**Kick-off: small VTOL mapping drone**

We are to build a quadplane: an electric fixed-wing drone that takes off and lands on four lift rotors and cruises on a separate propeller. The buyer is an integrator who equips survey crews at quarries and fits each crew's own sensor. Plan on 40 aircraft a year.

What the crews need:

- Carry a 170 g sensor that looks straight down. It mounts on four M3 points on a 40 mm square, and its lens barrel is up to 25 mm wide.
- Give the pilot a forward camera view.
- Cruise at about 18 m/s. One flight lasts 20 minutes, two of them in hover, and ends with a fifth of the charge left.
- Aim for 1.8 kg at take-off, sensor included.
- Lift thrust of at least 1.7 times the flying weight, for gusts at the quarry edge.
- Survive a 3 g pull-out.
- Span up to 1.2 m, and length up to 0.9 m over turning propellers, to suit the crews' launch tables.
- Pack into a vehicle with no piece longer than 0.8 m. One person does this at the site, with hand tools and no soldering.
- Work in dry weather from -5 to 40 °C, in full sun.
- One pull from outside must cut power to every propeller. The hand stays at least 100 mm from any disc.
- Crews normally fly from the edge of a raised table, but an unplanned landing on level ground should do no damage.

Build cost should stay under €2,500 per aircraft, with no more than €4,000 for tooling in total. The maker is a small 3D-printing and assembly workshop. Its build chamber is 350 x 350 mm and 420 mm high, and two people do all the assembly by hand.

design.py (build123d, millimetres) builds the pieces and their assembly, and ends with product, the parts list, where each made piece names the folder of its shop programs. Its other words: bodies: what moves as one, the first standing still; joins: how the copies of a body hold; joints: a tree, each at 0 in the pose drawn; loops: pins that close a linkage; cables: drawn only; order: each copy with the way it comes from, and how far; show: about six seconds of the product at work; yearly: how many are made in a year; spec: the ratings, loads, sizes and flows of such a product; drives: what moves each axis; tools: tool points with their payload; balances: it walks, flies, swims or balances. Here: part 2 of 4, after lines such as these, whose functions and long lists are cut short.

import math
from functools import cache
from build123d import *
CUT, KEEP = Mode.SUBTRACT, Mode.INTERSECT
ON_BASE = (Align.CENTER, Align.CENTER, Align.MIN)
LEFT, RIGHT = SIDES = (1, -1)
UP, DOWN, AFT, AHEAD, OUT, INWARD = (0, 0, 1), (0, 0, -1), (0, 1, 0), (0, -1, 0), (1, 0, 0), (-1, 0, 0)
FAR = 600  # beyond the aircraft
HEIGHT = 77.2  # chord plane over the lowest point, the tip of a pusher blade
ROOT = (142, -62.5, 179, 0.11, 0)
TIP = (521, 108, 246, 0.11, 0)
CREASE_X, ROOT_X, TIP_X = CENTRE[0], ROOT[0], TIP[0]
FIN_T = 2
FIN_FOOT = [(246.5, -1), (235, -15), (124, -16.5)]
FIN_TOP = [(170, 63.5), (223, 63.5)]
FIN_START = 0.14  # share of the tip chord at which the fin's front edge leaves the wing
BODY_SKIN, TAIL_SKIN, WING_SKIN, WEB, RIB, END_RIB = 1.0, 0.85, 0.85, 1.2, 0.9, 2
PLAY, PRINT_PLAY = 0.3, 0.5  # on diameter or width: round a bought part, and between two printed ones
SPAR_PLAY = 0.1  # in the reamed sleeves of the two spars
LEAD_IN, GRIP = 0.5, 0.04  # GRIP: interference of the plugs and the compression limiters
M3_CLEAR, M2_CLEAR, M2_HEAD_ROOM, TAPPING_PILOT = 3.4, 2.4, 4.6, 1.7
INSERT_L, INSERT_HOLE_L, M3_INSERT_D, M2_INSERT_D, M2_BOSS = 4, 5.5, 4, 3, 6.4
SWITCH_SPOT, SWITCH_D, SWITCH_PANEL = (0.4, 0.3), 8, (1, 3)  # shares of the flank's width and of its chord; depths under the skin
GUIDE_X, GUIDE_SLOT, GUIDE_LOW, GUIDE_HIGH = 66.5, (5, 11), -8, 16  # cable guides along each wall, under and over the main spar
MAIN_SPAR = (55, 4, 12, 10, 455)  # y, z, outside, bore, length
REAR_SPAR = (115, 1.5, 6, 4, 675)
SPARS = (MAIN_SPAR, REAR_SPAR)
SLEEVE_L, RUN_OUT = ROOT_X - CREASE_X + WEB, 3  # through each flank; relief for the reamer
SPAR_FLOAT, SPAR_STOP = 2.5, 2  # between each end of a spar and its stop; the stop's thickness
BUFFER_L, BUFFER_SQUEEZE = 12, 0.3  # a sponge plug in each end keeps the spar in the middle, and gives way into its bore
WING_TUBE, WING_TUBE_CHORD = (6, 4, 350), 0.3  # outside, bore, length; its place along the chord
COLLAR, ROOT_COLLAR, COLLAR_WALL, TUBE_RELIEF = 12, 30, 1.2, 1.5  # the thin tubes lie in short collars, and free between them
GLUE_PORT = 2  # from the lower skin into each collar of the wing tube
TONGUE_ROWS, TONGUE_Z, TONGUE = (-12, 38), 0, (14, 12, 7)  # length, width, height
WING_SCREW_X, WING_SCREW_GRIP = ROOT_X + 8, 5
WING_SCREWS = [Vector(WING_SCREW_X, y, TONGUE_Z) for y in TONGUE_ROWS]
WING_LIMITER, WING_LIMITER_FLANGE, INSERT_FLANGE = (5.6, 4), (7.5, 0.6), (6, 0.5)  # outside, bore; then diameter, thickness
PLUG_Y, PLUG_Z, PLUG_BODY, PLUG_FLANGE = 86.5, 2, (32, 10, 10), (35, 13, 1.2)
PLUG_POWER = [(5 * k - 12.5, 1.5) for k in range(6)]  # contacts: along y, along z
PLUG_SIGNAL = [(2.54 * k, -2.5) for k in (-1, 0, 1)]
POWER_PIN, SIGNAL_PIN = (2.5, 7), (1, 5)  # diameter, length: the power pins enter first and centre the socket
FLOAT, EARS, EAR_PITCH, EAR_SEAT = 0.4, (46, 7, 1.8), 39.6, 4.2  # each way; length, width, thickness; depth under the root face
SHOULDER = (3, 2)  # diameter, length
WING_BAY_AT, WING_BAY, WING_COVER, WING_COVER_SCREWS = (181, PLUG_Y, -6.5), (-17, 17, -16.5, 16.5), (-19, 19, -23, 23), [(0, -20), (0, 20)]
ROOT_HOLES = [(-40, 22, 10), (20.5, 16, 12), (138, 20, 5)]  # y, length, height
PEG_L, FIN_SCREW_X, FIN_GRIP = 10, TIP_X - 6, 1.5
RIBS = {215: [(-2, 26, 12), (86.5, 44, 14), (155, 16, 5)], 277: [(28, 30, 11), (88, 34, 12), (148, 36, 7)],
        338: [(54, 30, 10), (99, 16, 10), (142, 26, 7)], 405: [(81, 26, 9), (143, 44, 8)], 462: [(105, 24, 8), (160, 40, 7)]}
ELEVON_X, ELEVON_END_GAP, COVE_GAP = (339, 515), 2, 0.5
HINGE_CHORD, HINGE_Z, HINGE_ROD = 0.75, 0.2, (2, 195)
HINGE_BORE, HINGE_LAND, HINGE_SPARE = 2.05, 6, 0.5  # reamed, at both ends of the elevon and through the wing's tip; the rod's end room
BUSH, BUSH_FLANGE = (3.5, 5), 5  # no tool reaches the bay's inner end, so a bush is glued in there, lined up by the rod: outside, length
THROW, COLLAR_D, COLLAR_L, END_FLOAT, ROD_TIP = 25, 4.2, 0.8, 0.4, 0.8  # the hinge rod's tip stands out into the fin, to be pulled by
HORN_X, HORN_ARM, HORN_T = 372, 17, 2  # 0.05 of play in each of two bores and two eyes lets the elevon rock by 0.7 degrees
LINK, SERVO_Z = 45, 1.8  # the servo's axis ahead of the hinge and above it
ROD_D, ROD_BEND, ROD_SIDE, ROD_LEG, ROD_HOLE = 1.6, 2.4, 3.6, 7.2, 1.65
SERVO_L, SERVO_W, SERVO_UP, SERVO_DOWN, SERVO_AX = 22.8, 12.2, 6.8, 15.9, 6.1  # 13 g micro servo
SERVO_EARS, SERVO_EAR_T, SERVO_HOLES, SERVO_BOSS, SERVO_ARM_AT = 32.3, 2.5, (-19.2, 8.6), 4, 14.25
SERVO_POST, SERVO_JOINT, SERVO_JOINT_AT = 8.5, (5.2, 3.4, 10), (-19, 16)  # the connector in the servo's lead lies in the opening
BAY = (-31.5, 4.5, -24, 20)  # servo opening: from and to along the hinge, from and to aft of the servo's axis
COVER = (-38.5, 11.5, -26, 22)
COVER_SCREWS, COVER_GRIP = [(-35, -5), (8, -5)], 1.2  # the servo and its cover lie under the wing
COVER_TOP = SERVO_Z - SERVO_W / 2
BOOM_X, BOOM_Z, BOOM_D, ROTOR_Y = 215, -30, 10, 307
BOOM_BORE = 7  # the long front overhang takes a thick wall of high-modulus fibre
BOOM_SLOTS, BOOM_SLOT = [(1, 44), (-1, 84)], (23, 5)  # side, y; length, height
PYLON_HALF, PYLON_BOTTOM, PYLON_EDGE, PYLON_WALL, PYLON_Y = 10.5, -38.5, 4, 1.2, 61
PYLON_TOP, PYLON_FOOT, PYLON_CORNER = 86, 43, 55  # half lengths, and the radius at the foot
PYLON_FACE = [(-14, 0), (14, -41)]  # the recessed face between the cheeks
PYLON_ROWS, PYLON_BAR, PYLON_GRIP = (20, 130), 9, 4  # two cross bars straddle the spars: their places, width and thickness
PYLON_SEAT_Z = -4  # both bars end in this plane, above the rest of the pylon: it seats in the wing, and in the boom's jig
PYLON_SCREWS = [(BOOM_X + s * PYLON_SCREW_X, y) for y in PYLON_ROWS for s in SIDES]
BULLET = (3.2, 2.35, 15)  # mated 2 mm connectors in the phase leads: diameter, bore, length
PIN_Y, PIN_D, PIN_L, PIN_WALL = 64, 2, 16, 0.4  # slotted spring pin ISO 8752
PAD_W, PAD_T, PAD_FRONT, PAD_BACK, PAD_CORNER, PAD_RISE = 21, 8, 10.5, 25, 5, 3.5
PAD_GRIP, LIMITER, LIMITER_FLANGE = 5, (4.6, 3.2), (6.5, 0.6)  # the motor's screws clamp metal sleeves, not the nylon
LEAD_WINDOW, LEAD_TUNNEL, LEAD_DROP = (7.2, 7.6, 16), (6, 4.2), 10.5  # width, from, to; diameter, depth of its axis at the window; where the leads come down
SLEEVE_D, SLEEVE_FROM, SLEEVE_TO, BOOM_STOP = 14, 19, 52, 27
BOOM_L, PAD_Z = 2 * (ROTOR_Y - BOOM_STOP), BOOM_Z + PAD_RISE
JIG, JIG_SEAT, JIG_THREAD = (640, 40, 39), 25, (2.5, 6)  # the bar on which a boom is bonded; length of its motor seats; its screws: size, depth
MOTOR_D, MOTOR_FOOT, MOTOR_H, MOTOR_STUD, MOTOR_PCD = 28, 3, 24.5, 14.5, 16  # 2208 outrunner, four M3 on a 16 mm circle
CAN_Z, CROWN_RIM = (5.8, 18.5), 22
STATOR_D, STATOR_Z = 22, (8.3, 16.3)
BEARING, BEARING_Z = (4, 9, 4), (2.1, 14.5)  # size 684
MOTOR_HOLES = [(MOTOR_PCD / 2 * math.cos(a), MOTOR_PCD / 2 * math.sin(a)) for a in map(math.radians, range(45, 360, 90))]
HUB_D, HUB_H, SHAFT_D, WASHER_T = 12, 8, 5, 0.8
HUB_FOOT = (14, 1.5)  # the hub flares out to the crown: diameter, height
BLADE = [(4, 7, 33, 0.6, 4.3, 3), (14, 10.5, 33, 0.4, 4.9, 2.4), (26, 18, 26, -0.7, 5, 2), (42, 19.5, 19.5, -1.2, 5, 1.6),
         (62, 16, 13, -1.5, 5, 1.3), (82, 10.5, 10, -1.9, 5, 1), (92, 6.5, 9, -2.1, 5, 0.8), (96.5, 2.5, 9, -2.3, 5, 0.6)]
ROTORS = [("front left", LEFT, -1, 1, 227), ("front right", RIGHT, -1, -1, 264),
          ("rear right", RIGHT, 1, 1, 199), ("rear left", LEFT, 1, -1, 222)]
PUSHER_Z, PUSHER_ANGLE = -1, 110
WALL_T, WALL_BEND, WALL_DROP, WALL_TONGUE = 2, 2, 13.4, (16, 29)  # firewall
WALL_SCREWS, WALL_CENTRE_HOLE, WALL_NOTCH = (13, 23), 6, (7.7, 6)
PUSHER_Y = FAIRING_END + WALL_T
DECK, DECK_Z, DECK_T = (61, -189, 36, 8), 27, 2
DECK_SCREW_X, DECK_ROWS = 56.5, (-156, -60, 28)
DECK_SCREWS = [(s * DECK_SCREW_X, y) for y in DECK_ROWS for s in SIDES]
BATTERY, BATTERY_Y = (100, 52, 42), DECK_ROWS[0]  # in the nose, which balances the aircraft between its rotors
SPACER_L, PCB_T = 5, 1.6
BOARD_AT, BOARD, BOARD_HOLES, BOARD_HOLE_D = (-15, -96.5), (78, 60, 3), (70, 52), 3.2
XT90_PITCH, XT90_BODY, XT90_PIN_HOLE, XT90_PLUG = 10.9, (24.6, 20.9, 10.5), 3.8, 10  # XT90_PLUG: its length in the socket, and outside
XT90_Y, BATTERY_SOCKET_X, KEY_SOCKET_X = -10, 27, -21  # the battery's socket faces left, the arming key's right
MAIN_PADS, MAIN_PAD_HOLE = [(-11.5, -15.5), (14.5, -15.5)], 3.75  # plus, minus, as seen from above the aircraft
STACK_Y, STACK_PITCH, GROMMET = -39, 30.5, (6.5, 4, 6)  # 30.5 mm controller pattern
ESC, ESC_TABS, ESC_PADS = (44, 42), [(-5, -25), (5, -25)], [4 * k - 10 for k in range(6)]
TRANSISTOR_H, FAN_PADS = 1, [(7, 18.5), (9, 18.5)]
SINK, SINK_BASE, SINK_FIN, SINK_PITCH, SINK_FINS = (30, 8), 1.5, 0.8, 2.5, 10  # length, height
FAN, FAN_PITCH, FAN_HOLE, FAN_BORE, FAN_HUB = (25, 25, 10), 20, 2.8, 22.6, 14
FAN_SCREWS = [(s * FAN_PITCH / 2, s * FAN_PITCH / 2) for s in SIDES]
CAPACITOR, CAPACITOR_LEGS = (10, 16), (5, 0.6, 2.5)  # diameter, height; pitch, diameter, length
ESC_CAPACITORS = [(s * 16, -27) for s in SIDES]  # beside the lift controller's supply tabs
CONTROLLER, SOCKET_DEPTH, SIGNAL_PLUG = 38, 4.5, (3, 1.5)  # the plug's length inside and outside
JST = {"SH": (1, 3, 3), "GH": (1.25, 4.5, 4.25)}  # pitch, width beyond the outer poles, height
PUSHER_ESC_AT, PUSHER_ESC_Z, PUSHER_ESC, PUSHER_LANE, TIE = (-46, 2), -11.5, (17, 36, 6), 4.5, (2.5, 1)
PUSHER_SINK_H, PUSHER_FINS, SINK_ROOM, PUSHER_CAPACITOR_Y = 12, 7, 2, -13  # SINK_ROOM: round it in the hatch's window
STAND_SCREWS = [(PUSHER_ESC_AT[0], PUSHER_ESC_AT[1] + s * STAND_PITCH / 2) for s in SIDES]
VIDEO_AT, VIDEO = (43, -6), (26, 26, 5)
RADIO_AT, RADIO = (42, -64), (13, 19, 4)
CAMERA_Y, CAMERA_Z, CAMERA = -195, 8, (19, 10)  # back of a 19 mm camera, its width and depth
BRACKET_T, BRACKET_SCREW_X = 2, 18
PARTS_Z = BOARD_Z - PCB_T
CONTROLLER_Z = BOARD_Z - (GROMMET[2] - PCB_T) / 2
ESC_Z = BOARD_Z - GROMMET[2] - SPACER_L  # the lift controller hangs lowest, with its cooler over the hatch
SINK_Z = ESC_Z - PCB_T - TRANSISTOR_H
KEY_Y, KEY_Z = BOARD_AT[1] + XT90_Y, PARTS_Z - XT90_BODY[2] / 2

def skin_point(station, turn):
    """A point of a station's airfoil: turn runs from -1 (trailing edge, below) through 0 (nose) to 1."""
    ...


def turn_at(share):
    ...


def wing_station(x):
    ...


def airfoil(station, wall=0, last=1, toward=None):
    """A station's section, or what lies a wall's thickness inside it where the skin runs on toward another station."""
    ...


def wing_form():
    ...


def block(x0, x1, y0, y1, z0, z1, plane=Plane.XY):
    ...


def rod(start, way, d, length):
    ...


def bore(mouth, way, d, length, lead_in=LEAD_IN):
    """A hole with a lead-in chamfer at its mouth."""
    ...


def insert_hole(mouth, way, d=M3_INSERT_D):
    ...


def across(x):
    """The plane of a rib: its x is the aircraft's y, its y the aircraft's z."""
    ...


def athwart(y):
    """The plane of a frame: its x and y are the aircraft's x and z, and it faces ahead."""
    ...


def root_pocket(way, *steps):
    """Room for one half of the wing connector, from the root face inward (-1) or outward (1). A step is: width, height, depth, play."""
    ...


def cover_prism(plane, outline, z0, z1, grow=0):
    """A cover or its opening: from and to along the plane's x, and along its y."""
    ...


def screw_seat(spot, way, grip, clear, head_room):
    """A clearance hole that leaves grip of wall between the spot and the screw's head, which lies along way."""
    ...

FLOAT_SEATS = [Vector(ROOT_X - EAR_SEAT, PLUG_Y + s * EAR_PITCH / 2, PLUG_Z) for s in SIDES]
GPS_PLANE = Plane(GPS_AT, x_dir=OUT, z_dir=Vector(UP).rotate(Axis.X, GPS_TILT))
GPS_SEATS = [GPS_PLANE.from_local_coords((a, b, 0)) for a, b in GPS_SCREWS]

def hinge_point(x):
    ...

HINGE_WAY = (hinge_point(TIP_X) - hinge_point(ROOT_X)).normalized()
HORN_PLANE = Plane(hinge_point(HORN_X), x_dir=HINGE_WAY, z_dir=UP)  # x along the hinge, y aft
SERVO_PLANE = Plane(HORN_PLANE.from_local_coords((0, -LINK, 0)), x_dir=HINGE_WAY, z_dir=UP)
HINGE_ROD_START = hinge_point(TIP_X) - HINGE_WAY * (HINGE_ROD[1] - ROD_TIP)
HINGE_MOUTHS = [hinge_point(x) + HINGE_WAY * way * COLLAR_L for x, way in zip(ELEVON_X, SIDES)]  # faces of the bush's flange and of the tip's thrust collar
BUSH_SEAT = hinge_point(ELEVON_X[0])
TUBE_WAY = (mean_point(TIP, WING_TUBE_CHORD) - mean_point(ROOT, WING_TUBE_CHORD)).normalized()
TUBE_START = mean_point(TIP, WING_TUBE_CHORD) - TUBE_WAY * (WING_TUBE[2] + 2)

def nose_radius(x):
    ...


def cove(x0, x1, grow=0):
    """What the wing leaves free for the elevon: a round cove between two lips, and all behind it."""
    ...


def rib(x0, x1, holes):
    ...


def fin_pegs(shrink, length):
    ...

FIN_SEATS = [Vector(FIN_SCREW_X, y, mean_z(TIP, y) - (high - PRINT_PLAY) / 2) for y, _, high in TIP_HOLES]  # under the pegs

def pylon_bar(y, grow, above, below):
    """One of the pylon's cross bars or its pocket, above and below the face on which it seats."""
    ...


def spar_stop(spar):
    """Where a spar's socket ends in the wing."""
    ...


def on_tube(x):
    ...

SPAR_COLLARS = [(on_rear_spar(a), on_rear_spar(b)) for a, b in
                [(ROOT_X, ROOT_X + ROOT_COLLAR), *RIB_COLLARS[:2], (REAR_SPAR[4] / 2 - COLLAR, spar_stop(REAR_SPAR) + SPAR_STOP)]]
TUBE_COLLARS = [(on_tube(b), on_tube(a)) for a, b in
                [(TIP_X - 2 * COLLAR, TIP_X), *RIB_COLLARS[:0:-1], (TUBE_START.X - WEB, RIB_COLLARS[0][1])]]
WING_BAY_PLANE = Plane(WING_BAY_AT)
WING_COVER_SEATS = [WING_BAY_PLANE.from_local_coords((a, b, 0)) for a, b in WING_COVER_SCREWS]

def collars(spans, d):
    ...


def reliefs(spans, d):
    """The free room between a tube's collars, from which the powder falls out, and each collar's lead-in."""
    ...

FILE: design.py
@cache
def make_left_wing():
    length, width, height = TONGUE
    tube_plane = Plane(TUBE_START, x_dir=(TUBE_WAY.X, TUBE_WAY.Y, 0), z_dir=UP)
    cover_screws = [SERVO_PLANE.from_local_coords((a, b, COVER_TOP)) for a, b in COVER_SCREWS]
    socket_d, socket_l = BUSH[0] + PLAY, (BUSH_SEAT - HINGE_ROD_START).length + HINGE_SPARE  # for the hinge's bush and the rod's end
    with BuildPart() as room:
        loft([airfoil(ROOT, WING_SKIN, 0.955, TIP), airfoil(TIP, WING_SKIN, 0.955, ROOT)], ruled=True)
        add(cove(ELEVON_X[0] - WEB, TIP_X + 1, WING_SKIN), mode=CUT)
        add([rib(ROOT_X, ROOT_X + END_RIB, ROOT_HOLES), block(TIP_X - END_RIB, FAR, -FAR, FAR, -FAR, FAR)], mode=CUT)
        add([rib(x - RIB / 2, x + RIB / 2, holes) for x, holes in RIBS.items()], mode=CUT)
        # a sleeve for the main spar and collars for the two thin tubes, each on a shear web
        add(rod((0, *MAIN_SPAR[:2]), OUT, MAIN_SPAR[2] + SPAR_PLAY + 2 * COLLAR_WALL, spar_stop(MAIN_SPAR) + SPAR_STOP), mode=CUT)
        add([block(0, spar_stop(spar), spar[0] - RIB / 2, spar[0] + RIB / 2, -FAR, FAR) for spar in SPARS], mode=CUT)
        add(block(-FAR, FAR, -RIB / 2, RIB / 2, -FAR, FAR, tube_plane), mode=CUT)
        add(collars(SPAR_COLLARS, REAR_SPAR[2]) + collars(TUBE_COLLARS, WING_TUBE[0]), mode=CUT)
        add([rod(on_tube(x), DOWN, GLUE_PORT + 2 * RIB, 20) for x in RIBS], mode=CUT)
        # bosses
        add([block(0, ROOT_X + length + 2, y - width / 2 - 1.5, y + width / 2 + 1.5, -FAR, TONGUE_Z + height + 1.6) for y in TONGUE_ROWS], mode=CUT)
        add(block(0, ROOT_X + 3, MAIN_SPAR[0], REAR_SPAR[0], -FAR, FAR), mode=CUT)
        add([pylon_bar(y, PRINT_PLAY / 2 + WEB, 2, 10) for y in PYLON_ROWS], mode=CUT)
        add([rod((x, y, PYLON_SEAT_Z), UP, 8, INSERT_HOLE_L + WEB) for x, y in PYLON_SCREWS], mode=CUT)
        add([rod(spot, DOWN, 7.5, 10) for spot in FIN_SEATS], mode=CUT)
        add(rod(BUSH_SEAT, -HINGE_WAY, socket_d + 3, socket_l + 2), mode=CUT)
        add(cover_prism(SERVO_PLANE, COVER, -20, COVER_TOP + WEB, WEB), mode=CUT)
        add(cover_prism(WING_BAY_PLANE, WING_COVER, -20, WEB, WEB), mode=CUT)
        add([rod(p, UP, M2_BOSS, INSERT_HOLE_L + 1) for p in cover_screws + WING_COVER_SEATS], mode=CUT)
    with BuildPart() as wing:
        add(wing_form())
        add(room.part, mode=CUT)
        # elevon bay, with a thrust collar and a bore at the tip, and a square seat for the bush at the inner end
        add(cove(*ELEVON_X), mode=CUT)
        add([rod(HINGE_MOUTHS[1], HINGE_WAY, COLLAR_D, 1 + COLLAR_L), rod(BUSH_SEAT, -HINGE_WAY, BUSH_FLANGE + 1, 1)])
        add([rod(HINGE_MOUTHS[1], HINGE_WAY, HINGE_BORE, FAR), rod(BUSH_SEAT, HINGE_WAY, BUSH_FLANGE + 1, 1)], mode=CUT)
        add(bore(BUSH_SEAT, -HINGE_WAY, socket_d, socket_l, 0.3), mode=CUT)
        # tube sockets; each stop has a hole for the powder
        for spar in SPARS:
            (y, z, d, inner, _), depth = spar, spar_stop(spar) - ROOT_X
            add([bore((ROOT_X, y, z), OUT, d + SPAR_PLAY, depth), rod((ROOT_X, y, z), OUT, inner / 2, depth + SPAR_STOP)], mode=CUT)
        add(rod((spar_stop(MAIN_SPAR), *MAIN_SPAR[:2]), INWARD, MAIN_SPAR[2] + PRINT_PLAY, RUN_OUT), mode=CUT)
        add(rod(SPAR_COLLARS[0][1], OUT, REAR_SPAR[2] + PLAY, spar_stop(REAR_SPAR) - ROOT_X - ROOT_COLLAR), mode=CUT)  # only its first collar is reamed
        add([rod(TUBE_START, TUBE_WAY, WING_TUBE[0] + PLAY, FAR), rod(TUBE_START, -TUBE_WAY, WING_TUBE[1], 2 * WEB)], mode=CUT)
        add(reliefs(SPAR_COLLARS, REAR_SPAR[2]) + reliefs(TUBE_COLLARS, WING_TUBE[0]), mode=CUT)
        add([bore(on_tube(TIP_X + 1), -TUBE_WAY, WING_TUBE[0] + PLAY, 3, 2), *[rod(on_tube(x), DOWN, GLUE_PORT, 20) for x in RIBS]], mode=CUT)
        add(fin_pegs(0, END_RIB), mode=CUT)
        for spot in FIN_SEATS:
            add(screw_seat(spot, DOWN, FIN_GRIP, M2_CLEAR, M2_HEAD_ROOM), mode=CUT)
        # root: the tongues' pockets, the seats of their screws' limiters, and the connector
        for spot in WING_SCREWS:
            half, seat = (width + PRINT_PLAY) / 2, spot - Vector(0, 0, WING_SCREW_GRIP - WING_LIMITER_FLANGE[1])
            add(block(0, ROOT_X + length + 0.5, spot.Y - half, spot.Y + half, TONGUE_Z, TONGUE_Z + height + PRINT_PLAY), mode=CUT)
            add([bore(seat, UP, WING_LIMITER[0] - GRIP, WING_SCREW_GRIP, 0.3), rod(seat, DOWN, WING_LIMITER_FLANGE[0] + PRINT_PLAY, 10)], mode=CUT)
        add(root_pocket(1, (*PLUG_BODY, PLAY), (*PLUG_FLANGE, PLAY)), mode=CUT)
        # pylon seats, the way of the motor leads, and the bay of their connectors
        add([pylon_bar(y, PRINT_PLAY / 2, 0, 10) for y in PYLON_ROWS], mode=CUT)
        add([insert_hole((x, y, PYLON_SEAT_Z), UP) for x, y in PYLON_SCREWS], mode=CUT)
        with BuildSketch():
            with Locations((BOOM_X, PLUG_Y)):
                RectangleRounded(2 * (PYLON_HALF - PYLON_WALL), PLUG_BODY[0], 3)
        extrude(amount=-20, mode=CUT)
        add([cover_prism(WING_BAY_PLANE, WING_COVER, -20, 0, PRINT_PLAY / 2), cover_prism(WING_BAY_PLANE, WING_BAY, -20, WEB)], mode=CUT)
        # servo bay
        add([cover_prism(SERVO_PLANE, COVER, -20, COVER_TOP, PRINT_PLAY / 2), cover_prism(SERVO_PLANE, BAY, -20, COVER_TOP + WEB)], mode=CUT)
        add([insert_hole(p, UP, M2_INSERT_D) for p in cover_screws + WING_COVER_SEATS], mode=CUT)
    return wing.part


def make_wing_cover():
    with BuildPart() as cover:
        add(cover_prism(Plane.XY, WING_COVER, -COVER_GRIP, 0))
        add([rod((a, b, 0), DOWN, M2_CLEAR, COVER_GRIP) for a, b in WING_COVER_SCREWS], mode=CUT)
    return cover.part


def elevon_section(x, wall=0, last=1):
    station = wing_station(x)
    shares = [HINGE_CHORD + (last - HINGE_CHORD) * k / 4 for k in range(5)]
    upper, lower = ([skin_point(station, side * turn_at(u)) - Vector(0, 0, side * wall) for u in shares] for side in (1, -1))
    nose = hinge_point(x) - Vector(0, nose_radius(x) - wall, 0)
    return Face(Wire([Edge.make_three_point_arc(lower[0], nose, upper[0]), Edge.make_spline(upper),
                      Edge.make_line(upper[-1], lower[-1]), Edge.make_spline(lower[::-1])]))


@cache
def make_left_elevon():
    x0, x1 = ELEVON_X[0] + ELEVON_END_GAP, ELEVON_X[1] - ELEVON_END_GAP
    with BuildPart() as room:
        loft([elevon_section(x, WING_SKIN, 0.955) for x in (x0, x1)], ruled=True)
        for x, thick in ((x0, 2 * END_RIB), (HORN_X, 3 * HORN_T), ((HORN_X + x1) / 2, RIB), (x1, 2 * END_RIB)):
            add(rib(x - thick / 2, x + thick / 2, [(hinge_point(x).Y + 9.5, 9, 4)]), mode=CUT)
    with BuildPart() as elevon:
        loft([elevon_section(x) for x in (x0, x1)], ruled=True)
        add(room.part, mode=CUT)
        add([rod(hinge_point(x) + HINGE_WAY * way * (COLLAR_L + END_FLOAT), HINGE_WAY * way, COLLAR_D, 5) for x, way in zip(ELEVON_X, SIDES)])  # bearing collars
        with BuildSketch(Plane(HORN_PLANE.origin, x_dir=HORN_PLANE.y_dir, z_dir=HINGE_WAY)):  # horn
            Polygon((1.2, -4.4), (-2.4, -HORN_ARM + 1), (1.8, -HORN_ARM - 1.8), (17, -3.4), align=None)
            with Locations((0, -HORN_ARM)):
                Circle(2.8)
                Circle(ROD_HOLE / 2, mode=CUT)
        extrude(amount=HORN_T / 2, both=True)
        # the rod bears at both ends, and passes the ribs between them freely
        inner, outer = HINGE_MOUTHS
        add(bore(outer - HINGE_WAY * END_FLOAT, -HINGE_WAY, HINGE_BORE, FAR, 0.3), mode=CUT)
        add(rod(inner + HINGE_WAY * HINGE_LAND, HINGE_WAY, HINGE_ROD[0] + PLAY, (outer - inner).length - 2 * HINGE_LAND), mode=CUT)
        add(bore(inner + HINGE_WAY * (END_FLOAT + 5), -HINGE_WAY, HINGE_BORE, 1, 0.3), mode=CUT)
    return elevon.part


@cache
def make_left_fin():
    # the front edge follows the wing's nose from below, round to where the fin rises
    nose = [skin_point(TIP, k / 8 * turn_at(FIN_START)) for k in range(-1, 9)]
    with BuildPart() as fin:
        with BuildSketch(across(TIP_X)):
            with BuildLine():
                edge = Spline([(p.Y, p.Z) for p in nose])
                Polyline(edge @ 1, *FIN_TOP, *FIN_FOOT, edge @ 0)
            make_face()
        extrude(amount=FIN_T, dir=OUT)
        add(fin_pegs(PRINT_PLAY, PEG_L))
        chamfer(fin.edges().group_by(Axis.X)[0], LEAD_IN)
        add([rod(spot, UP, TAPPING_PILOT, 10) for spot in FIN_SEATS], mode=CUT)
        add(rod(hinge_point(TIP_X), OUT, 3.4, ROD_TIP + 0.35), mode=CUT)
    return fin.part


@cache
def make_left_servo_cover():
    with BuildPart() as cover:
        add(cover_prism(SERVO_PLANE, COVER, -20, COVER_TOP))
        add(wing_form(), mode=KEEP)
        for b in SERVO_HOLES:  # posts for the servo's ears
            away = math.copysign(1, b)
            add(block(-SERVO_ARM_AT - SERVO_POST, -SERVO_ARM_AT, b - away * 2.3, b + away * 3.2, COVER_TOP, SERVO_Z + 3.5, SERVO_PLANE))
            add(rod(SERVO_PLANE.from_local_coords((-SERVO_ARM_AT, b, SERVO_Z)), -HINGE_WAY, TAPPING_PILOT, SERVO_POST), mode=CUT)
        with BuildSketch(SERVO_PLANE):
            RectangleRounded(4, 15, 1.5)  # the arm swings through here
        extrude(amount=-20, mode=CUT)
        for a, b in COVER_SCREWS:
            add(screw_seat(SERVO_PLANE.from_local_coords((a, b, COVER_TOP)), DOWN, COVER_GRIP, M2_CLEAR, M2_HEAD_ROOM), mode=CUT)
    return cover.part


def pylon_trough(wall):
    with BuildPart() as trough:
        with BuildSketch(athwart(PYLON_Y)):
            with Locations((BOOM_X, 0)):
                RectangleRounded(2 * (PYLON_HALF - wall), -2 * (PYLON_BOTTOM + wall), PYLON_EDGE - wall)
        extrude(amount=PYLON_TOP + 10, both=True)
    return trough.part


def pylon_profile(wall):
    top, foot = -2 + wall, PYLON_BOTTOM - 0.2 + wall
    with BuildPart() as profile:
        with BuildSketch(across(BOOM_X)) as side:
            with Locations((PYLON_Y, 0)):
                Polygon((-PYLON_TOP + 2.7 * wall, top), (-PYLON_FOOT + wall / 2, foot), (PYLON_FOOT - wall / 2, foot), (PYLON_TOP - 2.7 * wall, top), align=None)
            fillet(side.vertices().group_by(Axis.Y)[0], PYLON_CORNER - wall)
        extrude(amount=2 * PYLON_HALF, both=True)
    return profile.part


def pylon_mouth(wall):
    """All that lies ahead of the pylon's recessed face."""
    (y0, z0), (y1, z1) = PYLON_FACE
    with BuildPart() as mouth:
        with BuildSketch(across(BOOM_X)):
            Polygon((-60, z0), (-60, z1), (y1 + 1.2 * wall, z1), (y0 + 1.2 * wall, z0), align=None)
        extrude(amount=2 * PYLON_HALF, both=True)
    return mouth.part


@cache
def make_left_pylon():
    collar = BOOM_D + PLAY + 2 * PYLON_WALL
    with BuildPart() as room:
        add(pylon_trough(PYLON_WALL))
        add(pylon_profile(PYLON_WALL), mode=KEEP)
        add(pylon_mouth(PYLON_WALL), mode=CUT)
        add([rod((BOOM_X, PYLON_ROWS[0] - 5, BOOM_Z), AHEAD, collar, 40), rod((BOOM_X, PYLON_Y + PYLON_FOOT, BOOM_Z), AFT, collar, 40)], mode=CUT)
        add(block(0, FAR, PIN_Y - 3, PIN_Y + 3, -FAR, BOOM_Z + 3), mode=CUT)  # saddle for the pin
        add([block(0, FAR, y - WEB, y + WEB, -FAR, FAR) for y in PYLON_ROWS], mode=CUT)  # a wall under each cross bar
    with BuildPart() as recess:
        add(pylon_trough(PYLON_WALL))
        add(pylon_mouth(0), mode=KEEP)
    with BuildPart() as pylon:
        add(pylon_trough(0))
        add(pylon_profile(0), mode=KEEP)
        add([room.part, recess.part], mode=CUT)
        add(wing_form().moved(Location((0, 0, -0.1))), mode=CUT)
        add(block(0, FAR, -FAR, FAR, PYLON_SEAT_Z - PRINT_PLAY, FAR), mode=CUT)
        add([pylon_bar(y, 0, 0, PYLON_GRIP) for y in PYLON_ROWS])
        chamfer(pylon.edges().group_by(Axis.Z)[-1], LEAD_IN)
        add([rod((x, y, PYLON_SEAT_Z), DOWN, M3_CLEAR, PYLON_GRIP) for x, y in PYLON_SCREWS], mode=CUT)
        add(rod((BOOM_X, -ROTOR_Y, BOOM_Z), AFT, BOOM_D + PLAY, FAR), mode=CUT)
        add(bore((BOOM_X + PYLON_HALF, PIN_Y, BOOM_Z), INWARD, PIN_D, 2 * PYLON_HALF + 1, 0.3), mode=CUT)
    return pylon.part


def mirrored(left):
    with BuildPart() as right:
        add(mirror(left, Plane.YZ, mode=Mode.PRIVATE))
    return right.part


def make_right_wing():
    return mirrored(make_left_wing())


def make_right_elevon():
    return mirrored(make_left_elevon())


def make_right_fin():
    return mirrored(make_left_fin())


def make_right_servo_cover():
    return mirrored(make_left_servo_cover())


def make_right_pylon():
    return mirrored(make_left_pylon())


ROD_SPAN = math.hypot(LINK, SERVO_Z)


def make_pushrod():
    """A wire with both ends bent toward +x; the first leg lies on the x axis."""
    with BuildPart() as pushrod:
        with BuildLine() as path:
            FilletPolyline((ROD_LEG - ROD_SIDE, 0), (-ROD_SIDE, 0), (-ROD_SIDE, ROD_SPAN), (ROD_LEG - ROD_SIDE, ROD_SPAN), radius=ROD_BEND)
        with BuildSketch(across(ROD_LEG - ROD_SIDE)):
            Circle(ROD_D / 2)
        sweep(path=path.wire())
    return pushrod.part


def make_motor_mount():
    """The motor stands on z = 0; the boom comes from +y."""
    axis = (0, 0, -PAD_RISE)
    along = lambda y: Vector(axis) + Vector(0, y, 0)
    with BuildPart() as mount:
        with BuildSketch():
            with Locations((0, (PAD_BACK - PAD_FRONT) / 2)):
                RectangleRounded(PAD_W, PAD_FRONT + PAD_BACK, PAD_CORNER)
        extrude(amount=-PAD_T)
        with BuildSketch(Plane.XY.offset(-PAD_RISE)) as sleeve:
            Polygon((0, SLEEVE_FROM), (3, SLEEVE_FROM), (SLEEVE_D / 2, PAD_BACK), (SLEEVE_D / 2, SLEEVE_TO - 0.5), (SLEEVE_D / 2 - 0.5, SLEEVE_TO), (0, SLEEVE_TO), align=None)
            fillet([v for v in sleeve.vertices() if abs(v.Y - PAD_BACK) < 0.01], 4)
        revolve(axis=Axis(axis, AFT))
        add(bore(along(SLEEVE_TO), AHEAD, BOOM_D + PLAY, SLEEVE_TO - BOOM_STOP), mode=CUT)
        # the leads drop through the window, and run through the tunnel into the boom
        (width, start, end), (tunnel, depth) = LEAD_WINDOW, LEAD_TUNNEL
        with BuildSketch():
            with Locations((0, (start + end) / 2)):
                SlotOverall(end - start, width, rotation=90)
        extrude(amount=-depth - tunnel / 2, mode=CUT)
        inlet = Vector(0, (start + end) / 2, -depth)
        add(rod(inlet, along(BOOM_STOP) - inlet, tunnel, BOOM_STOP + 1 - inlet.Y), mode=CUT)
        seat = LIMITER_FLANGE[1] - PAD_GRIP
        add([rod((x, y, seat), DOWN, LIMITER_FLANGE[0] + PRINT_PLAY, PAD_T) for x, y in MOTOR_HOLES], mode=CUT)
        add([bore((x, y, seat), UP, LIMITER[0] - GRIP, PAD_T, 0.3) for x, y in MOTOR_HOLES], mode=CUT)
        add(rod((0, 0, 0), DOWN, WALL_CENTRE_HOLE, PAD_T), mode=CUT)
    return mount.part


# The jig's screws, as x and y on it: through both mounts' limiters, and through the pylon's cross bars
JIG_MOTOR_HOLES = [(end * ROTOR_Y + x, y) for end in SIDES for x, y in MOTOR_HOLES]
JIG_PYLON_HOLES = [(y, x - BOOM_X) for x, y in PYLON_SCREWS]
JIG_STEP = PYLON_SEAT_Z - PAD_Z


def make_boom_jig():
    """Tooling, which stays in the shop. A boom of either side cures on it upside down, along x: the limiters of both mounts are screwed
    to its seats on z = 0, and the pylon's cross bars to its floor. Sleeves and boom hang free between them, and the glue takes up
    the prints' errors. Seats and floor are cut in one set-up, to 0.02: 0.1 degree across a motor's screws."""
    length, width, height = JIG
    with BuildPart() as jig:
        Box(length, width, height, align=(Align.CENTER, Align.CENTER, Align.MAX))
        Box(length - 2 * JIG_SEAT, width, JIG_STEP, align=(Align.CENTER, Align.CENTER, Align.MAX), mode=CUT)
        for spots, z in ((JIG_MOTOR_HOLES, 0), (JIG_PYLON_HOLES, -JIG_STEP)):
            add([rod((x, y, z), DOWN, *JIG_THREAD) for x, y in spots], mode=CUT)
    return jig.part


# ======================================================================== bought: tubes, motors, propellers

def make_tube(d, inner, length):
    with BuildPart() as tube:
        with BuildSketch():
            Circle(d / 2)
            if inner:
                Circle(inner / 2, mode=CUT)
        extrude(amount=length)
    return tube.part


def make_boom():
    """The left one; turned over, it is the right one."""
    with BuildPart() as boom:
        add(rod((0, -BOOM_L / 2, 0), AFT, BOOM_D, BOOM_L))
        add(rod((0, -BOOM_L / 2, 0), AFT, BOOM_BORE, BOOM_L), mode=CUT)
        add(rod((-BOOM_D, PIN_Y, 0), OUT, PIN_D, 2 * BOOM_D), mode=CUT)
        for side, y in BOOM_SLOTS:
            with BuildSketch(Plane.YZ):
                with Locations((y, 0)):
                    SlotOverall(*BOOM_SLOT)
            extrude(amount=side * BOOM_D, mode=CUT)
    return boom.part


def make_motor_base():
    with BuildPart() as base:
        with BuildSketch():
            for angle in (45, 135):
                RectangleRounded(23, 6.5, 2.5, rotation=angle)
        extrude(amount=MOTOR_FOOT)
        Cylinder(7.5, MOTOR_FOOT, align=ON_BASE)
        add(Solid.make_cone(6.2, 5.5, CAN_Z[0] - MOTOR_FOOT, Plane.XY.offset(MOTOR_FOOT)))
        Cylinder(5.5, BEARING_Z[1] + BEARING[2], align=ON_BASE)  # bearing tube, which carries the stator
        add([rod((x, y, 0), UP, 3, MOTOR_FOOT + 0.5) for x, y in MOTOR_HOLES], mode=CUT)
        add(rod((0, 0, 0), UP, BEARING[1] - 1.5, MOTOR_H), mode=CUT)
        add([rod((0, 0, 0), UP, BEARING[1], BEARING_Z[0] + BEARING[2]), rod((0, 0, BEARING_Z[1]), UP, BEARING[1], BEARING[2])], mode=CUT)
    return base.part


def make_motor_stator():
    """Twelve teeth, each with its coil."""
    middle, stack = sum(STATOR_Z) / 2, STATOR_Z[1] - STATOR_Z[0]
    with BuildPart() as stator:
        with BuildSketch(Plane.XY.offset(STATOR_Z[0])):
            Circle(STATOR_D / 2)
            with PolarLocations(STATOR_D / 2, 12, 15):
                Rectangle(8, 0.8, mode=CUT)
            Circle(5.5, mode=CUT)
        extrude(amount=stack)
        with BuildSketch(across(6.6)):
            with Locations((0, middle)):
                SlotOverall(stack + 4, 3.2, rotation=90)
        coil = extrude(amount=3.8, mode=Mode.PRIVATE)
        with PolarLocations(0, 12):
            add(coil)
    return stator.part


def make_motor_bearing():
    inner, outer, width = BEARING
    with BuildPart() as bearing:
        add(make_tube(outer, inner + 0.06, width))
        add([make_tube(outer - 1.4, inner + 1.6, 0.3).moved(Location((0, 0, z))) for z in (0, width - 0.3)], mode=CUT)  # shields
    return bearing.part


def make_motor_can():
    """The steel ring with its fourteen magnets."""
    with BuildPart() as can:
        with BuildSketch(Plane.XY.offset(CAN_Z[0])):
            Circle(MOTOR_D / 2)
            Circle(MOTOR_D / 2 - 1, mode=CUT)
        extrude(amount=CAN_Z[1] - CAN_Z[0])
        with Locations((0, 0, sum(STATOR_Z) / 2)), PolarLocations(STATOR_D / 2 + 1.2, 14):
            Box(1.8, 4, 9)
    return can.part


def make_motor_crown():
    r, foot = MOTOR_D / 2, CAN_Z[1]
    with BuildPart() as crown:
        with BuildSketch(Plane.XZ):
            Polygon((r, foot), (r, CROWN_RIM), (7, MOTOR_H), (SHAFT_D / 2, MOTOR_H), (SHAFT_D / 2, foot + 1.5), (4, foot + 1.5),
                    (6, foot + 2.7), (r - 1.4, foot + 1.5), (r - 1.4, foot), align=None)
        revolve(axis=Axis.Z)
        with BuildSketch(Plane.XY.offset(foot + 1.3)):  # twelve windows, and a slit in each spoke
            with PolarLocations(0, 12):
                Polygon((8, -1), (r + 1, -2), (r + 1, 2), (8, 1), align=None)
            with PolarLocations(r - 1.5, 12, 15):
                Rectangle(6, 0.9)
        extrude(amount=MOTOR_H, mode=CUT)
    return crown.part


def make_motor_shaft():
    with BuildPart() as shaft:
        add(rod((0, 0, BEARING_Z[0] - 0.05), DOWN, 5.6, 1))  # retaining clip
        add(rod((0, 0, BEARING_Z[0] - 1), UP, BEARING[0], CAN_Z[1]))
        add(rod((0, 0, CAN_Z[1] + 0.05), UP, 5.6, 0.5))
        add(rod((0, 0, CAN_Z[1] + 0.5), UP, 7.5, 1))  # the nut clamps propeller and crown on this collar
        add(rod((0, 0, CAN_Z[1] + 1), UP, SHAFT_D, MOTOR_H + MOTOR_STUD - CAN_Z[1] - 1))
        chamfer(shaft.edges().group_by(Axis.Z)[-1], 0.5)
    return shaft.part


def blade_section(sense, radius, chord, angle, sweep_back, height, thickness):
    c, s = math.cos(math.radians(angle)), math.sin(math.radians(angle))
    shape = [(-0.5, 0), (-0.15, 0.5), (0.25, 0.6), (0.5, 0), (0.25, -0.4), (-0.15, -0.2), (-0.5, -0.1)]
    points = [Vector(radius, sense * (sweep_back + a * chord * c - b * thickness * s), height + a * chord * s + b * thickness * c) for a, b in shape]
    return Face(Wire([Edge.make_spline(points, parameters=list(range(len(points)))), Edge.make_line(points[-1], points[0])]))


def make_propeller(sense):
    with BuildPart() as propeller:
        Cylinder(HUB_D / 2, HUB_H, align=ON_BASE)
        Cone(HUB_FOOT[0] / 2, HUB_D / 2, HUB_FOOT[1], align=ON_BASE)
        blade = loft([blade_section(sense, *row) for row in BLADE], mode=Mode.PRIVATE)
        with PolarLocations(0, 3):
            add(blade)
        add(rod((0, 0, 0), UP, SHAFT_D + 0.05, HUB_H), mode=CUT)
    return propeller.part

# ======================================================================== bought: servos and electrics

def make_servo_case():
    """The ears' underside lies on z = 0, the output on the z axis; the lead leaves toward +x."""
    middle = SERVO_AX - SERVO_L / 2
    with BuildPart() as case:
        with Locations((middle, 0, (SERVO_UP - SERVO_DOWN) / 2)):
            Box(SERVO_L, SERVO_W, SERVO_UP + SERVO_DOWN)
        fillet(case.edges().filter_by(Axis.Z), 0.6)
        with BuildSketch():
            with Locations((middle, 0)):
                RectangleRounded(SERVO_EARS, SERVO_W, 1)
            with Locations(*[(x, 0) for x in SERVO_HOLES]):
                Circle(1.15, mode=CUT)
        extrude(amount=SERVO_EAR_T)
        add([rod((0, 0, SERVO_UP), UP, 11.6, SERVO_BOSS), rod((-6.6, 0, SERVO_UP), UP, 5.6, SERVO_BOSS)])
        add(rod((0, 0, SERVO_UP + SERVO_BOSS), DOWN, 4.9, 2), mode=CUT)
    return case.part


def make_servo_output():
    """The splined shaft with its arm screwed on; the arm points along +x."""
    top = SERVO_UP + SERVO_BOSS
    with BuildPart() as output:
        add(rod((0, 0, top - 1.95), UP, 4.8, 3))
        add(rod((0, 0, top + 0.5), UP, 7.2, 3.7))
        add(rod((0, 0, top + 4.2), UP, 3.6, 1))
        with BuildSketch(Plane.XY.offset(SERVO_ARM_AT - 0.75)):
            Polygon((0, -2.8), (HORN_ARM, -2.1), (HORN_ARM, 2.1), (0, 2.8), align=None)
            with Locations((HORN_ARM, 0)):
                Circle(2.1)
                Circle(ROD_HOLE / 2, mode=CUT)
        extrude(amount=1.5)
    return output.part


CONTACTS = [(PLUG_POWER, *POWER_PIN), (PLUG_SIGNAL, *SIGNAL_PIN)]


def make_wing_plug():
    """Its face lies on z = 0, and it mates toward +z."""
    with BuildPart() as plug:
        for width, height, depth in (PLUG_BODY, PLUG_FLANGE):
            with BuildSketch():
                RectangleRounded(width, height, 2)
            extrude(amount=-depth)
        for spots, d, length in CONTACTS:
            add([rod((x, y, 0), UP, d, length) for x, y in spots])
            fillet([edge for edge in plug.edges() if abs(edge.center().Z - length) < 0.001], 0.4 * d)
    return plug.part


def make_wing_socket():
    """Its face lies on z = 0; each contact has a funnel, and the ears have wide holes."""
    with BuildPart() as socket:
        with BuildSketch():
            RectangleRounded(*PLUG_BODY[:2], 2)
        extrude(amount=-PLUG_BODY[2])
        with BuildSketch(Plane.XY.offset(-EAR_SEAT)):
            RectangleRounded(*EARS[:2], 2)
            with GridLocations(EAR_PITCH, 0, 2, 1):
                Circle(SHOULDER[0] / 2 + FLOAT, mode=CUT)
        extrude(amount=EARS[2])
        for spots, d, length in CONTACTS:
            add([bore((x, y, 0), DOWN, d + 0.04, length + 1) for x, y in spots], mode=CUT)
    return socket.part


def make_slab(size, corner=1.5):
    with BuildPart() as slab:
        with BuildSketch():
            RectangleRounded(size[0], size[1], corner)
        extrude(amount=size[2])
    return slab.part


def make_servo_connector():
    """Both halves, mated, along z."""
    with BuildPart() as connector:
        add(make_slab(SERVO_JOINT, 0.3))
        add(make_slab((3.2, 1.1, SERVO_JOINT[2]), 0.5), mode=CUT)
    return connector.part


def make_battery():
    with BuildPart() as battery:
        Box(*BATTERY, align=ON_BASE)
        fillet(battery.edges().filter_by(Axis.X), 3)
    return battery.part


def make_band(width, height, thickness, breadth):
    """A closed strap round a section of that width (x) and height (y)."""
    with BuildPart() as band:
        with BuildSketch():
            with Locations((0, height / 2)):
                RectangleRounded(width + 2 * thickness, height + 2 * thickness, thickness)
                Rectangle(width, height, mode=CUT)
        extrude(amount=breadth / 2, both=True)
    return band.part


def make_lift_controller():
    """Four speed controllers on one board; like the flight controller it hangs parts down."""
    with BuildPart() as board:
        with BuildSketch():
            RectangleRounded(*ESC, 4)
            with Locations(*[(x, -y) for x, y in ESC_TABS]):
                RectangleRounded(8, 9, 2)
                Circle(MAIN_PAD_HOLE / 2, mode=CUT)
            with Locations(*[(x, -y) for x, y in ESC_CAPACITORS]):
                with Locations((0, -3)):
                    RectangleRounded(CAPACITOR[0] + 1, CAPACITOR[0] + 7, 3)
                with GridLocations(CAPACITOR_LEGS[0], 0, 2, 1):
                    Circle(CAPACITOR_LEGS[1] / 2 + 0.05, mode=CUT)
            with GridLocations(STACK_PITCH, STACK_PITCH, 2, 2):
                Circle(BOARD_HOLE_D / 2, mode=CUT)
        extrude(amount=PCB_T)
        with Locations((0, 0, PCB_T / 2)), GridLocations(22, 0, 2, 1), GridLocations(5, 3.8, 2, 6):
            Box(3.3, 3.3, PCB_T + 2 * TRANSISTOR_H)  # transistors, on both faces
        with Locations(*[(s * (ESC[0] / 2 - 2.5), y, PCB_T) for s in SIDES for y in ESC_PADS]):
            Box(4, 2.8, 0.3, align=ON_BASE)  # phase pads
        with Locations(*[(x, -y, PCB_T) for x, y in FAN_PADS]):
            Box(1.5, 2.5, 0.3, align=ON_BASE)
        width, height = socket_size("lift")
        with Locations((0, -ESC[1] / 2 + 2.5, PCB_T)):
            Box(width, SOCKET_DEPTH, height, align=ON_BASE)  # signal socket
    return board.part


def make_heat_sink():
    """Its base lies on z = 0; the fins run along x."""
    length, height = SINK
    with BuildPart() as sink:
        Box(length, (SINK_FINS - 1) * SINK_PITCH + SINK_FIN, SINK_BASE, align=ON_BASE)
        with GridLocations(0, SINK_PITCH, 1, SINK_FINS):
            Box(length, SINK_FIN, height, align=ON_BASE)
        add([rod((x, y, 0), UP, 4.6, height) for x, y in FAN_SCREWS])
        add([rod((x, y, height), DOWN, TAPPING_PILOT, height - 1) for x, y in FAN_SCREWS], mode=CUT)
    return sink.part


def make_pusher_controller():
    """Its back lies on z = 0, with two holes for its capacitor; the other face is its heat spreader."""
    pitch, d, length = CAPACITOR_LEGS
    with BuildPart() as controller:
        add(make_slab(PUSHER_ESC))
        add([rod((s * pitch / 2, -PUSHER_CAPACITOR_Y, 0), UP, d + 0.1, length + 0.5) for s in SIDES], mode=CUT)
    return controller.part


def make_pusher_sink():
    """Its base lies on z = 0; the fins run along y, with a cross cut for the tie."""
    width, length, _ = PUSHER_ESC
    with BuildPart() as sink:
        Box(width, length, SINK_BASE, align=ON_BASE)
        with GridLocations((width - SINK_FIN) / (PUSHER_FINS - 1), 0, PUSHER_FINS, 1):
            Box(SINK_FIN, length, PUSHER_SINK_H, align=ON_BASE)
        with Locations((0, 0, SINK_BASE)):
            Box(width, TIE[0] + 1, PUSHER_SINK_H, align=ON_BASE, mode=CUT)
    return sink.part


def make_capacitor():
    """The can stands on z = 0."""
    (d, height), (pitch, leg, length) = CAPACITOR, CAPACITOR_LEGS
    with BuildPart() as capacitor:
        Cylinder(d / 2, height, align=ON_BASE)
        fillet(capacitor.edges().group_by(Axis.Z)[-1], 0.6)
        add([rod((s * pitch / 2, 0, 0), DOWN, leg, length) for s in SIDES])
    return capacitor.part


def make_fan():
    """It blows toward -z."""
    with BuildPart() as fan:
        add(make_slab(FAN, 2.1))
        add(make_tube(FAN_BORE, FAN_HUB, FAN[2]), mode=CUT)
        with Locations((0, 0, 0.9)), PolarLocations((FAN_BORE + FAN_HUB) / 4, 3):
            Box(FAN_BORE - FAN_HUB - 3, 1.5, 1.8)  # struts
        with Locations((0, 0, 6)), PolarLocations((FAN_BORE + FAN_HUB) / 4 - 0.8, 7):
            Box(4.6, 7, 0.6, rotation=(40, 0, 0))  # blades
        with GridLocations(FAN_PITCH, FAN_PITCH, 2, 2):
            Hole(FAN_HOLE / 2)
    return fan.part


# The flight controller's sockets: what each is for, the edge that it faces, its place along that edge, its kind and its poles.
# Only camera and transmitter, which share a supply, have the same plug.
SOCKETS = {"camera": (OUT, -8, "SH", 5), "video": (OUT, 8, "SH", 5), "radio": (OUT, 0, "SH", 4),
           "lift": (AFT, -1.5, "SH", 8), "satellite": (AFT, 7.8, "SH", 6), "switch": (AFT, -9.3, "SH", 3),
           "power": (INWARD, -3.5, "GH", 10), "pusher": (INWARD, 8, "SH", 2)}


def socket_size(name):
    """Width and height."""
    _, _, kind, poles = SOCKETS[name]
    pitch, ends, height = JST[kind]
    return (poles - 1) * pitch + ends, height


def socket_mouth(name):
    """Seen from above the aircraft, from the middle of the board's back."""
    way, along, _, _ = SOCKETS[name]
    return Vector(way) * CONTROLLER / 2 + Vector(abs(way[1]), abs(way[0])) * along - Vector(0, 0, PCB_T + socket_size(name)[1] / 2)


def plug_body(name, inside, outside, grow=0):
    """The keyed section of a signal plug, along x from the mouth of its socket."""
    width, height = socket_size(name)
    half, high = width / 2 - 0.6 + grow, height / 2 - 0.5 + grow
    with BuildPart() as body:
        with BuildSketch(across(-inside)):
            Polygon((-half, -high), (half, -high), (half, high - 0.7), (half - 0.7, high), (0.7 - half, high), (-half, high - 0.7), align=None)
        extrude(amount=inside + outside)
    return body.part


def make_signal_plug(name):
    return plug_body(name, *SIGNAL_PLUG, GRIP / 2)


def make_flight_controller():
    with BuildPart() as board:
        with BuildSketch():
            RectangleRounded(CONTROLLER, CONTROLLER, 4)
            with GridLocations(STACK_PITCH, STACK_PITCH, 2, 2):
                Circle(GROMMET[1] / 2, mode=CUT)
        extrude(amount=PCB_T)
        with Locations((0, 0, PCB_T)):
            Box(10, 10, 1.4, align=ON_BASE)  # processor
            with Locations((-9, 0), (9, 0)):
                Box(3, 3, 1, align=ON_BASE)  # gyroscope and barometer
        for name, (way, *_) in SOCKETS.items():
            mouth, (width, height) = socket_mouth(name), socket_size(name)
            plane = Plane((mouth.X, -mouth.Y, -mouth.Z), x_dir=(way[0], -way[1], 0), z_dir=UP)
            add(block(-SOCKET_DEPTH, 0, -width / 2, width / 2, -height / 2, height / 2, plane))
            add(plug_body(name, SIGNAL_PLUG[0], 0).moved(plane.location), mode=CUT)
    return board.part


def make_grommet():
    outer, neck, height = GROMMET
    with BuildPart() as grommet:
        add(make_tube(outer, 3.05, height))
        add(make_tube(outer + 1, neck, PCB_T).moved(Location((0, 0, (height - PCB_T) / 2))), mode=CUT)
    return grommet.part


def make_xt90_socket():
    """XT90PW board connector: it lies on z = 0, its pins at x = 0, its mouth toward +x."""
    length, width, height = XT90_BODY
    with BuildPart() as socket:
        add(block(-2.5, length, -width / 2, width / 2, 0, height))
        add(xt90_nose(length, -XT90_PLUG - 0.5, 0), mode=CUT)
        add([rod((0, s * XT90_PITCH / 2, 0), DOWN, XT90_PIN_HOLE - 0.1, 3) for s in SIDES])
    return socket.part


def xt90_nose(x, length, shrink):
    """The keyed section of an XT90."""
    half, low, high = XT90_BODY[1] / 2 - 1 - shrink, 1 + shrink, XT90_BODY[2] - 1 - shrink
    with BuildPart() as nose:
        with BuildSketch(across(x)):
            Polygon((-half, low), (half - 2.5, low), (half, low + 2.5), (half, high - 2.5), (half - 2.5, high), (-half, high), align=None)
        extrude(amount=length)
    return nose.part


def make_battery_plug():
    length, width, height = XT90_BODY
    with BuildPart() as plug:
        add(block(length, length + XT90_PLUG, -width / 2, width / 2, 0, height))
        chamfer(plug.edges().filter_by(Axis.X), 1)
        add(xt90_nose(length, -XT90_PLUG, -GRIP / 2))
    return plug.part


def make_arming_plug():
    """The same plug, with a copper loop from one contact to the other."""
    with BuildPart() as plug:
        add(make_battery_plug())
        with BuildSketch(across(XT90_BODY[0] + XT90_PLUG)):
            with Locations((XT90_PITCH / 2, XT90_BODY[2] / 2)):
                Circle(2)
        revolve(axis=Axis((XT90_BODY[0] + XT90_PLUG, 0, 0), DOWN), revolution_arc=180)
    return plug.part


def make_camera():
    """Its back lies on z = 0 and it looks along -z."""
    width, depth = CAMERA
    with BuildPart() as camera:
        add(make_slab((width, width, depth), 2).moved(Location((0, 0, -depth))))
        add([rod((0, 0, -depth), DOWN, 12, 3), rod((0, 0, -depth), DOWN, 9, 10)])
        add([rod((s * width / 2, 0, -depth / 2), (-s, 0, 0), 2, 4) for s in SIDES], mode=CUT)
    return camera.part


def make_satellite_receiver():
    with BuildPart() as receiver:
        add(make_slab((25, 25, 4)))
        add(make_slab((18, 18, 8), 2))  # patch aerial
    return receiver.part


def make_video_transmitter():
    with BuildPart() as transmitter:
        add(make_slab(VIDEO))
        add(rod((-3, 0, VIDEO[2] / 2), AHEAD, 3, VIDEO[1] / 2 + 26))  # aerial
    return transmitter.part


def make_radio_receiver():
    with BuildPart() as receiver:
        add(make_slab(RADIO))
        add(rod((0, 5, RADIO[2]), UP, 4, 4))  # ceramic aerial
    return receiver.part


def make_arming_switch():
    """Its bezel bears on z = 0, the button points to +z."""
    with BuildPart() as switch:
        add([rod((0, 0, 0), UP, 10.5, 1), rod((0, 0, 0), UP, 5.5, 1.6), rod((0, 0, 0), DOWN, SWITCH_D, 8), rod((0, 0, 0), DOWN, 6, 11)])
    return switch.part


# ======================================================================== bought: fasteners

def make_screw(d, length, head_d, head_h, key, domed=True):
    with BuildPart() as screw:
        Cylinder(head_d / 2, head_h, align=ON_BASE)
        top = screw.edges().group_by(Axis.Z)[-1]
        fillet(top, 0.8 * head_h) if domed else chamfer(top, 0.25)
        with BuildSketch(Plane.XY.offset(head_h)):
            if key:
                RegularPolygon(key / 2, 6, major_radius=False)
            else:
                Rectangle(d, d / 4)
                Rectangle(d / 4, d)
        extrude(amount=-0.6 * head_h, mode=CUT)
        add(rod((0, 0, 0), DOWN, d, length))
        chamfer(screw.edges().group_by(Axis.Z)[0], 0.12 * d)
    return screw.part


def make_cap_screw(length):
    return make_screw(3, length, 5.5, 3, 2.5, domed=False)


def make_button_screw(length):
    return make_screw(3, length, 5.7, 1.65, 2)


def make_shoulder_screw():
    """Its shoulder stands on z = 0."""
    with BuildPart() as screw:
        add(make_screw(2, SHOULDER[1] + 3.8, 5, 2, 1.5, domed=False).moved(Location((0, 0, SHOULDER[1]))))
        add(rod((0, 0, 0), UP, *SHOULDER))
    return screw.part


def make_headed_sleeve(outside, inner, length, head_d, head_t):
    """A compression limiter or a flanged bush. The outer face of its head lies on z = 0."""
    with BuildPart() as sleeve:
        add([make_tube(outside, inner, length), make_tube(head_d, inner, head_t)])
    return sleeve.part


def make_hinge_bush():
    with BuildPart() as bush:
        add(make_headed_sleeve(BUSH[0], HINGE_BORE, BUSH[1], BUSH_FLANGE, COLLAR_L))
        add(bore((0, 0, 0), UP, HINGE_BORE, 1, 0.3), mode=CUT)
    return bush.part


def make_insert(d):
    with BuildPart() as insert:
        add(rod((0, 0, 0), DOWN, d + 1, INSERT_L))
        add(rod((0, 0, 0), DOWN, d, INSERT_L), mode=CUT)
    return insert.part


def make_nut(d, flats, hexagon, height):
    with BuildPart() as nut:
        with BuildSketch():
            RegularPolygon(flats / 2, 6, major_radius=False)
        extrude(amount=hexagon)
        if height > hexagon:
            Cylinder(flats / 2 - 0.2, height, align=ON_BASE)  # collar with the nylon ring
        add(rod((0, 0, 0), UP, d, height), mode=CUT)
    return nut.part


def make_standoff(length, flats=5.5):
    with BuildPart() as standoff:
        Cylinder(0.59 * flats, length, align=ON_BASE)
        chamfer(standoff.edges().filter_by(GeomType.CIRCLE), 0.08 * flats)
        with BuildSketch():
            RegularPolygon(flats / 2, 6, major_radius=False, rotation=30)
        extrude(amount=length, mode=KEEP)
        Cylinder(1.5, length, align=ON_BASE, mode=CUT)  # M3, tapped through
    return standoff.part


def make_pin():
    with BuildPart() as pin:
        Cylinder(PIN_D / 2, PIN_L, align=ON_BASE)
        chamfer(pin.edges().filter_by(GeomType.CIRCLE), PIN_WALL / 2)
        add([rod((0, 0, 0), UP, PIN_D - 2 * PIN_WALL, PIN_L), block(0, PIN_D, -0.12, 0.12, 0, PIN_L)], mode=CUT)
    return pin.part


# ======================================================================== places

def sided(side, point):
    x, y, z = Vector(point)
    return Vector(side * x, y, z)


def at(point, way=UP, x_dir=None, side=LEFT):
    """The place of a piece whose origin lies at that point of the aircraft, with its z along way."""
    x_dir = sided(side, x_dir) if x_dir else None
    return Location(Plane(sided(side, point) + Vector(0, 0, HEIGHT), x_dir=x_dir, z_dir=sided(side, way)))


def world(point, side=LEFT):
    return list(sided(side, point) + Vector(0, 0, HEIGHT))


def lifted(z, turn=0):
    return Location((0, 0, z), (0, 0, turn))


AIRFRAME = at((0, 0, 0), UP, OUT)
LIFT_PLACES = [at((side * BOOM_X, end * ROTOR_Y, PAD_Z), UP, (-end, 0, 0)) for _, side, end, _, _ in ROTORS]
PUSHER_PLACE = at((0, PUSHER_Y, PUSHER_Z), AFT, DOWN)
MOTOR_PLACES = [*LIFT_PLACES, PUSHER_PLACE]
PROPELLER_PLACES = {sense: [at((side * BOOM_X, end * ROTOR_Y, PAD_Z), UP, OUT) * lifted(MOTOR_H, angle) for _, side, end, s, angle in ROTORS if s == sense] for sense in (1, -1)}
PROPELLER_PLACES[-1].append(at((0, PUSHER_Y + MOTOR_H + HUB_H, PUSHER_Z), AHEAD, OUT) * lifted(0, PUSHER_ANGLE))  # turned over, to push
FIREWALL_PLACE = at((0, PUSHER_Y, PUSHER_Z), AHEAD, OUT)
SERVO_ORIGIN = SERVO_PLANE.from_local_coords((-SERVO_ARM_AT, 0, SERVO_Z))
SERVO_AXIS = SERVO_PLANE.from_local_coords((0, 0, SERVO_Z))
ARM_EYE, HORN_EYE = SERVO_AXIS - Vector(0, 0, HORN_ARM), HORN_PLANE.origin - Vector(0, 0, HORN_ARM)
KEEPER = (4, 2)  # across, long
BATTERY_SOCKET_PLACE = at((BOARD_AT[0] + BATTERY_SOCKET_X, KEY_Y, PARTS_Z), DOWN, OUT)
KEY_SOCKET_PLACE = at((BOARD_AT[0] + KEY_SOCKET_X, KEY_Y, PARTS_Z), DOWN, INWARD)
STOP_PLACES = [at((DECK_SCREW_X, BATTERY_Y, DECK_Z), DOWN, OUT, s) for s in SIDES]
FAN_PLACE = at((0, STACK_Y, SINK_Z - SINK[1]), DOWN, OUT)
CAMERA_PLACE = at((0, CAMERA_Y, CAMERA_Z), AFT, OUT)
PUSHER_ESC_PLACE = at((*PUSHER_ESC_AT, PUSHER_ESC_Z), DOWN, OUT)
CAPACITOR_PLACES = [*[at((x, STACK_Y + y, ESC_Z - PCB_T), DOWN, OUT) for x, y in ESC_CAPACITORS],
                    at((PUSHER_ESC_AT[0], PUSHER_ESC_AT[1] + PUSHER_CAPACITOR_Y, PUSHER_ESC_Z), UP, OUT)]
STACK_SOCKETS = Vector(0, STACK_Y, CONTROLLER_Z)
M3_INSERTS = [*[at((x, y, DECK_Z + DECK_T), DOWN) for x, y in DECK_SCREWS],
              *[at((x, y, DECK_Z), UP) for x, y in STAND_SCREWS],
              *[at((BRACKET_SCREW_X, CAMERA_Y, CAMERA_Z), AFT, side=s) for s in SIDES],
              *[at((0, PUSHER_Y - d, PUSHER_Z - WALL_DROP), DOWN) for d in WALL_SCREWS],
              *[at((x, y, PYLON_SEAT_Z), DOWN, side=s) for s in SIDES for x, y in PYLON_SCREWS]]
M2_INSERTS = [*[at(SERVO_PLANE.from_local_coords((a, b, COVER_TOP)), DOWN, side=s) for s in SIDES for a, b in COVER_SCREWS],
              *[at(spot, -GPS_PLANE.z_dir) for spot in GPS_SEATS],
              *[at(spot, DOWN, side=s) for s in SIDES for spot in WING_COVER_SEATS],
              *[at(spot, OUT, side=s) for s in SIDES for spot in FLOAT_SEATS]]
SERVO_JOINT_SPOT = SERVO_PLANE.from_local_coords((*SERVO_JOINT_AT, SERVO_Z))
BUNDLE = [(1.2, 0.7), (0, -1.4), (-1.2, 0.7)]  # a motor's three leads in the boom: x, z from its axis
# The six leads of one side, along the body's wall: y of the lift controller's pad, and height
WALL_RUNS = [(STACK_Y + pad, (GUIDE_LOW + 0.6 if k < 3 else GUIDE_HIGH) + 2.8 * (1 - k % 3)) for k, pad in enumerate(ESC_PADS)]
BAY_BULLET_X = 42
PUSHER_LEADS = [Vector(PUSHER_ESC_AT[0] + k * PUSHER_LANE, PUSHER_ESC_AT[1] + PUSHER_ESC[1] / 2, PUSHER_ESC_Z - PUSHER_ESC[2] / 2) for k in (-1, 0, 1)]
PUSHER_RISE, PUSHER_RUN_Z = 7, 20  # its leads turn up this far behind the controller, and run aft at this height
# Connectors in the phase leads, all under covers and away from the carbon: in the wings, the pusher's, and beside the lift controller
BULLETS = [*[at((WING_BAY_AT[0] - BULLET[2] / 2, PLUG_Y + y, PLUG_Z + z), OUT, side=s) for s in SIDES for y, z in PLUG_POWER],
           *[at(spot + Vector(0, PUSHER_RISE, 10), UP) for spot in PUSHER_LEADS],
           *[at((BAY_BULLET_X, y, z), OUT, side=s) for s in SIDES for y, z in WALL_RUNS]]


def plug_place(name):
    return at(STACK_SOCKETS + socket_mouth(name), DOWN, SOCKETS[name][0])


def buffer_place(spar, side):
    return at((spar_stop(spar) + BUFFER_SQUEEZE, *spar[:2]), INWARD, side=side)
